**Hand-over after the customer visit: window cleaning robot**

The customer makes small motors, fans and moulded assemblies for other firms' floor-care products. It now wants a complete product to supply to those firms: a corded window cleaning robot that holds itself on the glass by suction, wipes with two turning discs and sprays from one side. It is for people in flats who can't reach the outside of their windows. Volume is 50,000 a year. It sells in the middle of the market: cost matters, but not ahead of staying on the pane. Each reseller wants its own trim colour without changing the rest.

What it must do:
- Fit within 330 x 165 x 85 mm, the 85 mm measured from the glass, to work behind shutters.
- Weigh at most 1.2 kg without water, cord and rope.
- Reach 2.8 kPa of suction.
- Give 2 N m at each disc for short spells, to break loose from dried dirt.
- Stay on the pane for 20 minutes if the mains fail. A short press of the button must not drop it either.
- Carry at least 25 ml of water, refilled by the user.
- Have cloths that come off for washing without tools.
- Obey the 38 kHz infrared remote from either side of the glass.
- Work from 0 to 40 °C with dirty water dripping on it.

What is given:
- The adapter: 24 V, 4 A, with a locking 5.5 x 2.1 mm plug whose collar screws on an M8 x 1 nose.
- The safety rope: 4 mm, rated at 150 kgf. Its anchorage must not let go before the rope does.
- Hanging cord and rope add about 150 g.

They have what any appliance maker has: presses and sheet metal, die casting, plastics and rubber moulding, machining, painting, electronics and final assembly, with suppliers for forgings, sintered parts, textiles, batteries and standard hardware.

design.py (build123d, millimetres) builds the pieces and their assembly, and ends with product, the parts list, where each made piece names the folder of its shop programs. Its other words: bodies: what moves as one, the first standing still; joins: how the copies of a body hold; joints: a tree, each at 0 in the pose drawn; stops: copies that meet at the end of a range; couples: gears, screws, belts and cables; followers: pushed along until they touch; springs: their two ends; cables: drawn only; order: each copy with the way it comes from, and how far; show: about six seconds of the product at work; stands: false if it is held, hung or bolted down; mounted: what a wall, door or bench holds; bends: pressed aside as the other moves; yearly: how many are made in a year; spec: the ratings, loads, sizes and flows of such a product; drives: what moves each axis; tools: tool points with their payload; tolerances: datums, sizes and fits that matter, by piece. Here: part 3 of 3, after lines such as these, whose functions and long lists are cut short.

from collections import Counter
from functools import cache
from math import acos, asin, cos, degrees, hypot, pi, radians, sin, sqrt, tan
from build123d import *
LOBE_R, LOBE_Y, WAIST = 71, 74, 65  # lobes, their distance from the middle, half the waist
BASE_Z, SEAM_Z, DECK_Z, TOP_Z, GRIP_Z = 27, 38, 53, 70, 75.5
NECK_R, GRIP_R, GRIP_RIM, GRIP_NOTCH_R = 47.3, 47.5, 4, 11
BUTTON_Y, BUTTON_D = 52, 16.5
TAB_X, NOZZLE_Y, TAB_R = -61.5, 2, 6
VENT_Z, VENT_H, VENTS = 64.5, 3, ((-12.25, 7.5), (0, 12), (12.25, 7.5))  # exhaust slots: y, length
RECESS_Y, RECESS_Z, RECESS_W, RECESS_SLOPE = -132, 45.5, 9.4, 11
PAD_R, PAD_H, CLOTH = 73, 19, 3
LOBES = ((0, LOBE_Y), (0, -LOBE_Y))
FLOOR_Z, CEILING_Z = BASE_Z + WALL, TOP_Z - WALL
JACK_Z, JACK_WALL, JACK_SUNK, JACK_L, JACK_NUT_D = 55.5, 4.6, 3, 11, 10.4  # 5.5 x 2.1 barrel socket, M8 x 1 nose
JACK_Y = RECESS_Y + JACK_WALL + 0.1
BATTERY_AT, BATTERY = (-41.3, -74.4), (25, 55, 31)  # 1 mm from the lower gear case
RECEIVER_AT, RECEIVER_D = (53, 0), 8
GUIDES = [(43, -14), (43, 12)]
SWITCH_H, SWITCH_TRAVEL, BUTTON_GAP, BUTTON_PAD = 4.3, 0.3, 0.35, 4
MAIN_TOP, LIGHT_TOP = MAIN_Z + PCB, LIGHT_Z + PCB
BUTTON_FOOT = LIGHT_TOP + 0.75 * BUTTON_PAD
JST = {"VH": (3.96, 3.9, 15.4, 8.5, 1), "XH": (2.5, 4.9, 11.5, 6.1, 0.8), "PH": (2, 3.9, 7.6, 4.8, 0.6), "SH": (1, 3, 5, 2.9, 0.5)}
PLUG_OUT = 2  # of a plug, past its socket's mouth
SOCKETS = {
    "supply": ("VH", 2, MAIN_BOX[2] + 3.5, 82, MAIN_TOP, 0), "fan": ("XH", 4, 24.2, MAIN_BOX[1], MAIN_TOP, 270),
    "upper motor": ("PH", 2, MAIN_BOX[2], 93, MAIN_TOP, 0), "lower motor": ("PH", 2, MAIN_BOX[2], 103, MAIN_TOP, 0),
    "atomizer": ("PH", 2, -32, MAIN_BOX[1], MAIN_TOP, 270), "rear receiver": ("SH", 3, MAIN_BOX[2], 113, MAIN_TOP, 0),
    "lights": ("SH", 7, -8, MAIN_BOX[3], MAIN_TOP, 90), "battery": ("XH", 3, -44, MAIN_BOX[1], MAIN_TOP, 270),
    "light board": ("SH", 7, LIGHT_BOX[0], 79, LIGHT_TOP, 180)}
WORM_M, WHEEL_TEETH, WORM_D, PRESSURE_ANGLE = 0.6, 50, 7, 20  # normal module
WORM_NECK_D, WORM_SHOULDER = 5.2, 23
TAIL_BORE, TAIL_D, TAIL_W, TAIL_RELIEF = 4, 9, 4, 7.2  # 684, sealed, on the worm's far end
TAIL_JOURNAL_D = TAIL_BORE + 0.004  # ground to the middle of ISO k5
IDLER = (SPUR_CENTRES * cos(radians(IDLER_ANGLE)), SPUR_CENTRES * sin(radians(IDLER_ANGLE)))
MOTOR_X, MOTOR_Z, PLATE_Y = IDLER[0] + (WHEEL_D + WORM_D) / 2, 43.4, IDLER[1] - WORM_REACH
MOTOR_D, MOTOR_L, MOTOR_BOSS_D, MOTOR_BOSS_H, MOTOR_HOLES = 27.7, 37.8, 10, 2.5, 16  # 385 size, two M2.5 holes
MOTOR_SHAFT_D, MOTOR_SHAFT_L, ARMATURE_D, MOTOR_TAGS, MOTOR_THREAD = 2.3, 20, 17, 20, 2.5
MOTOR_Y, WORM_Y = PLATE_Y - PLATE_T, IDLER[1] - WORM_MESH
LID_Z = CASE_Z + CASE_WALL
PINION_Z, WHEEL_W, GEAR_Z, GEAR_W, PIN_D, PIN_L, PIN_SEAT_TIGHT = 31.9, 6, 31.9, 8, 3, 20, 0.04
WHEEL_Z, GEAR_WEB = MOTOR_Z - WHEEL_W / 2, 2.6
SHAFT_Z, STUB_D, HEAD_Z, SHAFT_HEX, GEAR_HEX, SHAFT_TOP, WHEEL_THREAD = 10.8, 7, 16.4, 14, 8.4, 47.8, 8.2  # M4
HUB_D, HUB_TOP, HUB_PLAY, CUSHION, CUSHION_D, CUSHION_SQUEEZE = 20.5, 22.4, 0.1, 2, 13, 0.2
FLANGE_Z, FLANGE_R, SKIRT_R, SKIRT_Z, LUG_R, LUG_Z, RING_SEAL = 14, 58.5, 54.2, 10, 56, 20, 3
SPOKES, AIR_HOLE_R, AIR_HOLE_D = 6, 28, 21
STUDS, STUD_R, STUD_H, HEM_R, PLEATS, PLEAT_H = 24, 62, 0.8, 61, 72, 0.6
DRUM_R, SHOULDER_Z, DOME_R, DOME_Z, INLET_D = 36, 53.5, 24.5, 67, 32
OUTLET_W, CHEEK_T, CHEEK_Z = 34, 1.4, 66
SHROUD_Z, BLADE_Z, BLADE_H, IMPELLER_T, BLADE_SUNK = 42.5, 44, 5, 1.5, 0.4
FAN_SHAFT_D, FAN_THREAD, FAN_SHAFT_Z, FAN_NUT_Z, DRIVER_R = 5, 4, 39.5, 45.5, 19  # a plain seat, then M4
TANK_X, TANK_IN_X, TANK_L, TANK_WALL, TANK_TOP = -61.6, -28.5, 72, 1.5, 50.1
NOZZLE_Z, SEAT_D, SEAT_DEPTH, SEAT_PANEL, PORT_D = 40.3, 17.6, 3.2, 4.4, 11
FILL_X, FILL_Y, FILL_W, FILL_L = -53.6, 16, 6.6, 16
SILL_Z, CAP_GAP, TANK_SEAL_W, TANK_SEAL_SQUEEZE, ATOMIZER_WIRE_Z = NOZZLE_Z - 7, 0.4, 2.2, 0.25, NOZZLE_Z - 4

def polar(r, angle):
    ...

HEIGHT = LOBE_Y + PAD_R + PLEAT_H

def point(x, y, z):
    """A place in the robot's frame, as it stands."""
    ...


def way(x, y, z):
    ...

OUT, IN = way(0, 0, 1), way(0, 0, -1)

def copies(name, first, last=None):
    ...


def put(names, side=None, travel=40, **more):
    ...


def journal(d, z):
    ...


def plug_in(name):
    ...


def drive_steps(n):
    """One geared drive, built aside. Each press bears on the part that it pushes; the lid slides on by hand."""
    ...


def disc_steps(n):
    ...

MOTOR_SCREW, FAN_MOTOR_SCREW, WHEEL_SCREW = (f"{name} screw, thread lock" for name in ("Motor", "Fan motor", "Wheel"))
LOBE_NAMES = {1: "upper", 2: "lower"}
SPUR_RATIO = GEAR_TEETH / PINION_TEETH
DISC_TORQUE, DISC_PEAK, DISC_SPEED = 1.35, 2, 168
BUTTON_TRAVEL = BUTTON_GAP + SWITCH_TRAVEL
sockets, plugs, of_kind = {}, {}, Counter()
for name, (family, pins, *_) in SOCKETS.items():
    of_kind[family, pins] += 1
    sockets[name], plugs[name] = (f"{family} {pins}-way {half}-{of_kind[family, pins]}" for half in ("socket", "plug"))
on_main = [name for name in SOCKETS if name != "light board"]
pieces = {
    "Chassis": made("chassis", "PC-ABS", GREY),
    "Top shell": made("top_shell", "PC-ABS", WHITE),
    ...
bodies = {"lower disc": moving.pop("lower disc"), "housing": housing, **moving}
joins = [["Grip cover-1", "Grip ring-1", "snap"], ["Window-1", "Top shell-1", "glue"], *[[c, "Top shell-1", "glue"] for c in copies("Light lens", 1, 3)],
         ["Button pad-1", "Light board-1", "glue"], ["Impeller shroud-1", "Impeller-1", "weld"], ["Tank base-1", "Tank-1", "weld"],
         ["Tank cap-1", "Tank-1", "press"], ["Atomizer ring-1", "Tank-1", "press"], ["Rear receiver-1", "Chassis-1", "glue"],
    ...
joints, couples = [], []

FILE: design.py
for (n, lobe), (_, y) in zip(LOBE_NAMES.items(), LOBES):
    joins += [[f"Worm-{n}", f"Drive motor rotor-{n}", "press"], [f"Output gear-{n}", f"Output shaft-{n}", "press"], [f"Gear pin-{n}", f"Gear case-{n}", "press"],
              [f"Worm wheel-{n}", f"Pinion-{n}", "press"], [f"Worm bearing inner ring-{n}", f"Worm-{n}", "press"], [f"Ring seal-{n}", f"Cleaning wheel-{n}", "glue"],
              [f"Lower bush-{n}", f"Gear case-{n}", "press"], [f"Upper bush-{n}", f"Gear lid-{n}", "press"], [f"E-clip-{n}", f"Output shaft-{n}", "snap"],
              [f"Cleaning ring-{n}", f"Cleaning wheel-{n}", "snap"], [f"Cloth hem-{n}", f"Cloth-{n}", "sew"], [f"Seal foam-{n}", "Chassis-1", "glue"]]
    chain = ["housing", f"{lobe} spindle", f"{lobe} disc"][::1 if n == 1 else -1]
    turn, tilt = (chain[:2], chain[1:]) if n == 1 else (chain[1:], chain[:2])
    joints += [
        {"name": f"{lobe} disc", "type": "hinge", "on": turn[0], "moves": turn[1], "at": point(0, y, GEAR_Z), "axis": OUT if n == 1 else IN},
        {"name": f"{lobe} hub", "type": "ball", "on": tilt[0], "moves": tilt[1], "at": point(0, y, (HEAD_Z + HUB_TOP) / 2), "axis": OUT,
         "range": {"tilt": [-1, 1], "lean": [-1, 1], "turn": [-1, 1]}, "holds_by": [f"Hub cushion-{2 * n - 1}", f"Cleaning wheel-{n}"]},
        {"name": f"{lobe} worm wheel", "type": "hinge", "on": "housing", "moves": f"{lobe} worm wheel", "at": point(IDLER[0], y + IDLER[1], WHEEL_Z), "axis": OUT},
        {"name": f"{lobe} worm", "type": "hinge", "on": "housing", "moves": f"{lobe} worm", "at": point(MOTOR_X, y + MOTOR_Y, MOTOR_Z), "axis": way(0, 1, 0)}]
    # Each motor drives its worm, and that the wheel and the gear; the couples are counted back from the disc
    couples += [{"follows": f"{lobe} worm wheel", "drive": f"{lobe} disc", "ratio": -SPUR_RATIO, "between": [f"Pinion-{n}", f"Output gear-{n}"]},
                {"follows": f"{lobe} worm", "drive": f"{lobe} worm wheel", "ratio": -WHEEL_TEETH, "between": [f"Worm-{n}", f"Worm wheel-{n}"]}]
# A finger works the button, and the foam pad returns it.
joints += [{"name": "fan", "type": "hinge", "on": "housing", "moves": "impeller", "at": point(0, 0, BLADE_Z), "axis": OUT},
           {"name": "button", "type": "slide", "on": "housing", "moves": "button", "at": point(0, BUTTON_Y, TOP_Z), "axis": IN, "range": [0, BUTTON_TRAVEL], "holds_by": "hand"},
           {"name": "switch", "type": "slide", "on": "housing", "moves": "plunger", "at": point(0, BUTTON_Y, LIGHT_TOP), "axis": IN, "range": [0, SWITCH_TRAVEL]}]

LAST_PLUGS = ("lights", "supply", "battery")
order = [
    put("Chassis-1"), *drive_steps(1), *drive_steps(2),
    {"group": "impeller", "steps": [put("Impeller-1"), put("Impeller shroud-1", IN, 15)]},
    {"group": "fan rotor", "steps": [put(["Fan motor stator-1", "Fan motor rotor-1"]), put("@impeller", IN, 20), put("Impeller nut-1", IN, 15, balance="both planes, G6.3 at 24000 rpm")]},
    {"group": "fan", "steps": [put("Fan housing-1"), put("@fan rotor", IN), put(copies(FAN_MOTOR_SCREW, 1, 4), OUT, 10)]},
    {"group": "plenum lid", "steps": [put("Plenum lid-1"), put("Plenum gasket-1", IN, 10)]},
    put("@plenum lid", OUT), put("@fan", OUT), put(copies("Fan screw", 1, 4), OUT),
    {"group": "atomizer", "steps": [put("Atomizer ring-1"), put("Atomizer-1", way(1, 0, 0), 10)]},
    {"group": "tank base", "steps": [put("Tank base-1"), put("Wick-1", OUT, 10)]},
    {"group": "tank", "steps": [put("Tank-1"), put("Vent membrane-1", IN, 25), put("@tank base", path=[way(0, 0, -1.5), way(4.5, 0, 0), way(0, 0, -20)]),
                                put("@atomizer", way(-1, 0, 0), 10), put("Tank seal-1", way(-1, 0, 0), 20)]},
    put("@tank", OUT, 45), put(copies("Tank screw", 1, 2), IN, 20),
    put("Rear receiver-1", OUT, 45), put("Battery-1", OUT, 45), put("Battery pad-1", OUT, 15),
    {"group": "main board", "steps": [put("Main board-1"), put([sockets[name] for name in on_main], OUT, 10), put("Pressure sensor-1", IN, 10), put("Pressure tube-1", IN, 10)]},
    put("@main board", OUT, 25), put(copies("Main board screw", 1, 3), OUT, 20), *[plug_in(name) for name in on_main if name not in LAST_PLUGS],
    {"group": "light board", "steps": [put("Light board-1"), put(["Switch-1", "Switch plunger-1"], OUT, 10), put(sockets["light board"], OUT, 10),
                                       put("Button pad-1", OUT, 10), plug_in("light board")]},
    {"group": "top", "steps": [
        put("Top shell-1"), put(copies("Light lens", 1, 3), IN), put("Window-1", IN), put("Button-1", IN), put("@light board", IN), put(copies("Light board screw", 1, 3), IN),
        put("DC jack-1", way(0, 1, 0), 15), put("Jack nut-1", way(0, -1, 0), 20), put("Grip ring-1", OUT, 10), put(copies("Grip screw", 1, 4), OUT, 15), put("Grip cover-1", OUT, 15)]},
    # Supply lead and ribbon come with the top; their loops reach the main board while it lies turned over beside the spray.
    *map(plug_in, LAST_PLUGS), put("@top", OUT, 45), put(copies("Shell screw", 1, 8), IN, 30), *disc_steps(1), *disc_steps(2), put("Tank cap-1", OUT, 30)]


def plug_back(name):
    """Where a lead leaves its plug, as a station."""
    family, _, x, y, z, facing = SOCKETS[name]
    (pitch, _, _, height, _), (dx, dy) = JST[family], polar(PLUG_OUT, facing)
    return x + dx, y + dy, z + height / 2, facing, 0, pitch


def lead(d, colours, *stations):
    """Wires side by side. A station is x, y, z, heading and climb in degrees, and the wires' pitch if they don't touch."""
    wires = []
    for k, colour in enumerate(colours):
        through = []
        for x, y, z, heading, climb, *pitch in stations:
            dx, dy = polar((k - (len(colours) - 1) / 2) * (pitch[0] if pitch else d + 0.1), heading + 90)
            along, up = polar(1, climb)
            through.append(["housing", point(x + dx, y + dy, z), way(*polar(along, heading), up)])
        wires.append({"d": d, "finish": f"{colour} rubber", "through": through})
    return wires


def onto_motor(lobe_y):
    """The last stations of a motor's lead: along the can, parting over its end, and down on its tags."""
    end = lobe_y + MOTOR_Y - MOTOR_L
    on_can = [(MOTOR_X, end + y, MOTOR_Z + sqrt((MOTOR_D / 2 + 1)**2 - (apart / 2)**2), -90, 0, apart) for y, apart in ((28, 1.4), (14, 11), (2, MOTOR_TAGS))]
    return *on_can, *[(MOTOR_X, end - 2.3, MOTOR_Z + z, -90, -90, MOTOR_TAGS) for z in (6, 1)]


def past_fan(x):
    """Stations over the upper motor, down the dry side of the waist, through the two guides, and up again."""
    (_, near), (_, far), low_z = *GUIDES, FLOOR_Z + 6
    down = (x, far + 27, OVER_Z - 0.4, -90, 0), (x, far + 15, LID_Z - 3, -90, -80), (x, far + 3, low_z, -90, 0)
    return *down, (x, near - 3, low_z, -90, 0), (x, near - 15, LID_Z - 4, -90, 70)


def meander(left, right, y, z, r, passes):
    """A service loop that lies to and fro across the body. It starts toward -x, and each turn of radius r leads toward -y."""
    stations = []
    for k in range(passes):
        start, end, heading, out = (right, left, 180, -r) if k % 2 == 0 else (left, right, 0, r)
        row = y - 2 * r * k
        stations += [(start, row, z, heading, 0), (end, row, z, heading, 0), (end + out, row - r, z, -90, 0)]
    return stations


# Electrics
# Rails: 24 V 4 A from the mains adapter, at the DC jack, through the VH plug (10 A), a 5 A fuse and the changeover switch.
#   Its peak is 3.92 A: fan 2, two discs 0.77 each, charger 0.25, spray and logic 0.13. 14.8 V 2.05 A from the battery, through the
#   XH plug (3 A) and a 3 A fuse, takes that rail over when the mains fail. 3.3 V 0.2 A from the main board's converter.
# Drive rail: the 24 V rail behind a switch that opens, without the controller, when the button is pressed or the mains fail.
# Disc motors, 0.53 A and 0.77 A at peak: a DRV8870 bridge each on the drive rail, whose shunt senses the frame; the two motor leads.
# Atomizer, 2 W: a third bridge with a series coil, and a shunt by which the controller finds resonance and a dry disc; the atomizer lead.
# Fan, 1.9 A for 2.8 kPa at 24000 rpm, and 1.5 A at 19000 rpm on the battery: the driver on its stator; the fan lead carries
#   the rail, the speed signal and the tacho. The driver limits its own supply to 2 A, at the start and on the battery too.
#   The motor is wound for the battery, and keeps that speed until the pack is empty; at full signal the driver governs it to 24000 rpm.
# Battery: a 16.7 V 0.3 A constant-current, constant-voltage charger with end of charge, which reads the thermistor itself; the battery lead.
#   88% of 1 Ah at 1.55 A holds the robot for 34 minutes.
# The button sets a latch that keeps the battery switched in and the fan running through any reset of the controller.
# Inertial sensor, pressure sensor and buzzer: on the main board; a tube leads from the room over the upper disc to the pressure sensor.
# Lamps, front receiver and button: by the ribbon. Rear receiver: a controller pin, by its own lead.
# A press of the button or the remote stops discs and spray; only a long press stops the fan. No wire crosses a joint. Both boards are varnished.
# Adapter, cord, rope and remote are accessories, and are left out.
PAIR = ("red", "black")
WIRE_Z, OVER_Z, TOP_WIRE_Z = MAIN_TOP + 2.2, MAIN_TOP + 5, LIGHT_TOP + 2.2  # three layers of leads
SUPPLY_X, MOTOR_LEAD_X, RECEIVER_LEAD_X, BATTERY_LEAD_X, RIBBON_X = 41.3, 44.9, 48, -35.5, SOCKETS["lights"][2]
FAN_LEAD_X, FAN_LEAD_ANGLE = 21.3, 30  # over the outlet's cheek, and where it leaves the motor's foot
# Service loops: 270 mm of supply lead past the last guide and 190 mm of ribbon, where 260 and 175 reach the top as it lies beside the chassis.
supply_lead = lead(1.8, PAIR, plug_back("supply"), (SUPPLY_X + 3.7, 73.5, OVER_Z, -90, 0), *past_fan(SUPPLY_X), (36, -41, WIRE_Z - 0.5, -140, 10),
                   *meander(-16, 20, -48, WIRE_Z, 8, 3), (-12, -97, WIRE_Z, 0, 0), (0, -107, JACK_Z, -90, 0, 3), (0, JACK_Y + JACK_L, JACK_Z, -90, 0, 3))
ribbon = lead(0.9, ("red", *6 * ("grey",)), plug_back("lights"),
              *[(RIBBON_X, y, z, 90, climb) for y, z, climb in ((126, 52, -90), (126, 38, -90), (129.5, 34.5, 0), (133, 38, 90), (133, 54, 90), (122, TOP_WIRE_Z, 180))],
              *[(x, y, TOP_WIRE_Z, heading, 180) for x, y, heading in ((-24, 108, 35), (-42, 88, 90), (-42, 62, 90), (-35, 55, 180), (-28, 62, 270), (-28, 70, 270))],
              (*plug_back("light board")[:4], 180))
fan_lead = lead(1.3, (*PAIR, "blue", "yellow"), plug_back("fan"), (FAN_LEAD_X, 31, LIGHT_TOP, -90, 30), (FAN_LEAD_X, OUTLET_W / 2 + 1, CHEEK_Z + 1, -90, 0),
                (*polar(DRIVER_R, FAN_LEAD_ANGLE), DOME_Z - 1.8, FAN_LEAD_ANGLE - 180, 0))
upper_lead = lead(1.3, PAIR, plug_back("upper motor"), (MOTOR_X + 1.5, 84, WIRE_Z + 0.8, -90, 0), *onto_motor(LOBE_Y))
lower_lead = lead(1.3, PAIR, plug_back("lower motor"), (MOTOR_LEAD_X + 5, 84, OVER_Z - 0.4, -90, 0), *past_fan(MOTOR_LEAD_X), (MOTOR_LEAD_X, -44, WIRE_Z, -90, 0), *onto_motor(-LOBE_Y))
receiver_lead = lead(0.8, ("red", "white", "black"), plug_back("rear receiver"), (43, 107, WIRE_Z, -55, 5), (RECEIVER_LEAD_X + 5.5, 84, OVER_Z - 0.4, -90, 0),
                     (RECEIVER_LEAD_X, 44, OVER_Z - 0.4, -90, 0), (RECEIVER_LEAD_X, 28, LID_Z - 2, -90, -60), (RECEIVER_AT[0] - 1, 8, MOTOR_Z - 2, -80, 0), (*RECEIVER_AT, FLOOR_Z + 5, -90, -90))
battery_lead = lead(1.3, ("red", "white", "black"), plug_back("battery"), (BATTERY_LEAD_X, 22, WIRE_Z, -85, 0), (BATTERY_LEAD_X, -22, WIRE_Z, -98, 0),
                    (BATTERY_AT[0], -44, WIRE_Z - 3, -90, 0), (BATTERY_AT[0], BATTERY_AT[1] + BATTERY[1] / 2, WIRE_Z - 3, -90, 0))
atomizer_lead = [wire for s, colour in zip((-1, 1), PAIR) for wire in lead(  # one over the other, round the tank and through the groove of its seal
    0.6, [colour], (SOCKETS["atomizer"][2] - s, *plug_back("atomizer")[1:5]), (-40 - s / 2, 38, TANK_TOP + s / 3, -170, -55),
    *[(x, y, ATOMIZER_WIRE_Z + 0.35 * s, heading, 0) for x, y, heading in ((TANK_X + 4.5, TANK_L / 2 + 0.6, 180), (TANK_X - 0.3, TANK_L / 2 - 4.5, -90),
                                                                           (TANK_X - 0.3, NOZZLE_Y + 3.5, -90), (TANK_X + 0.9, NOZZLE_Y - 2, -90))])]

product = {
    "name": "Twin-disc window cleaning robot with spray",
    "yearly": 50000,
    "pieces": pieces,
    "bodies": bodies,
    "joins": joins,
    "joints": joints,
    "stops": [{"joint": "button", "at": 0, "between": ["Button-1", "Top shell-1"]},
              {"joint": "button", "at": BUTTON_TRAVEL, "between": ["Button-1", "Switch plunger-1"]},
              {"joint": "switch", "at": SWITCH_TRAVEL, "between": ["Switch plunger-1", "Switch-1"]}],
    "followers": [{"joint": "switch", "between": ["Switch plunger-1", "Button-1"], "toward": -1}],
    "springs": [{"copy": "Button pad-1", "from": ["housing", point(0, BUTTON_Y, LIGHT_TOP)], "to": ["button", point(0, BUTTON_Y, BUTTON_FOOT)]}],
    "couples": couples,
    "bends": [[f"Seal washer-{n}", f"Cleaning wheel-{n}"] for n in LOBE_NAMES],
    "drives": [*[{"joint": f"{lobe} disc", "by": [f"Drive motor-{n}", f"Drive motor rotor-{n}"], "rated": DISC_TORQUE, "peak": DISC_PEAK, "speed": DISC_SPEED} for n, lobe in LOBE_NAMES.items()],
               {"joint": "fan", "by": ["Fan motor stator-1", "Fan motor rotor-1"], "rated": 0.015, "peak": 0.03, "speed": 144000}],
    # Its load is its water and the hanging cord and rope.
    "tools": [{"on": "Tank-1", "at": point(FILL_X, 0, NOZZLE_Z), "payload_kg": 0.032}, {"on": "DC jack-1", "at": point(0, RECESS_Y, JACK_Z), "payload_kg": 0.15}],
    "cables": supply_lead + fan_lead + lower_lead + upper_lead + receiver_lead + ribbon + battery_lead + atomizer_lead,
    "order": order,
    "show": [{"move": {"button": BUTTON_TRAVEL}, "seconds": 0.3}, {"move": {"button": 0, "fan": 720}, "light": True, "seconds": 0.7},
             {"move": {"lower disc": 35, "upper disc": 200, "fan": 3600}, "seconds": 1.3},
             {"move": {"lower disc": -35, "upper disc": -200, "fan": 9000}, "seconds": 2.4},
             {"move": {"lower disc": 0, "upper disc": 0, "fan": 11880}, "seconds": 1.3}],
    "stands": False,
    "mounted": ["Cloth-2"],  # suction and the friction of both cloths hold it on the pane
    "tolerances": {"Worm": {"general": "ISO 2768-mK", "features": [journal(TAIL_JOURNAL_D, WORM_SHOULDER + TAIL_W / 2)]}},
    "spec": {"grams": 1105, "size": [2 * HEIGHT, 2 * (PAD_R + PLEAT_H), GRIP_Z], "volts": 24, "watts": 96, "run_hours": 0.33, "celsius": [0, 40],
             "loads": [{"joint": f"{lobe} disc", "newton_metres": DISC_PEAK} for lobe in LOBE_NAMES.values()],
             "flows": [*[{"of": "air", "bar": 0.028, "in": point(0, y + AIR_HOLE_R, SKIRT_Z), "out": point(NECK_R - 1, 0, VENT_Z), "bore": 2.5} for _, y in LOBES],
                       {"of": "water", "bar": 0, "in": point(FILL_X, FILL_Y, TANK_TOP - 5), "out": point(TANK_X + SEAT_DEPTH, NOZZLE_Y, NOZZLE_Z - 3.5), "bore": 2}]},
}
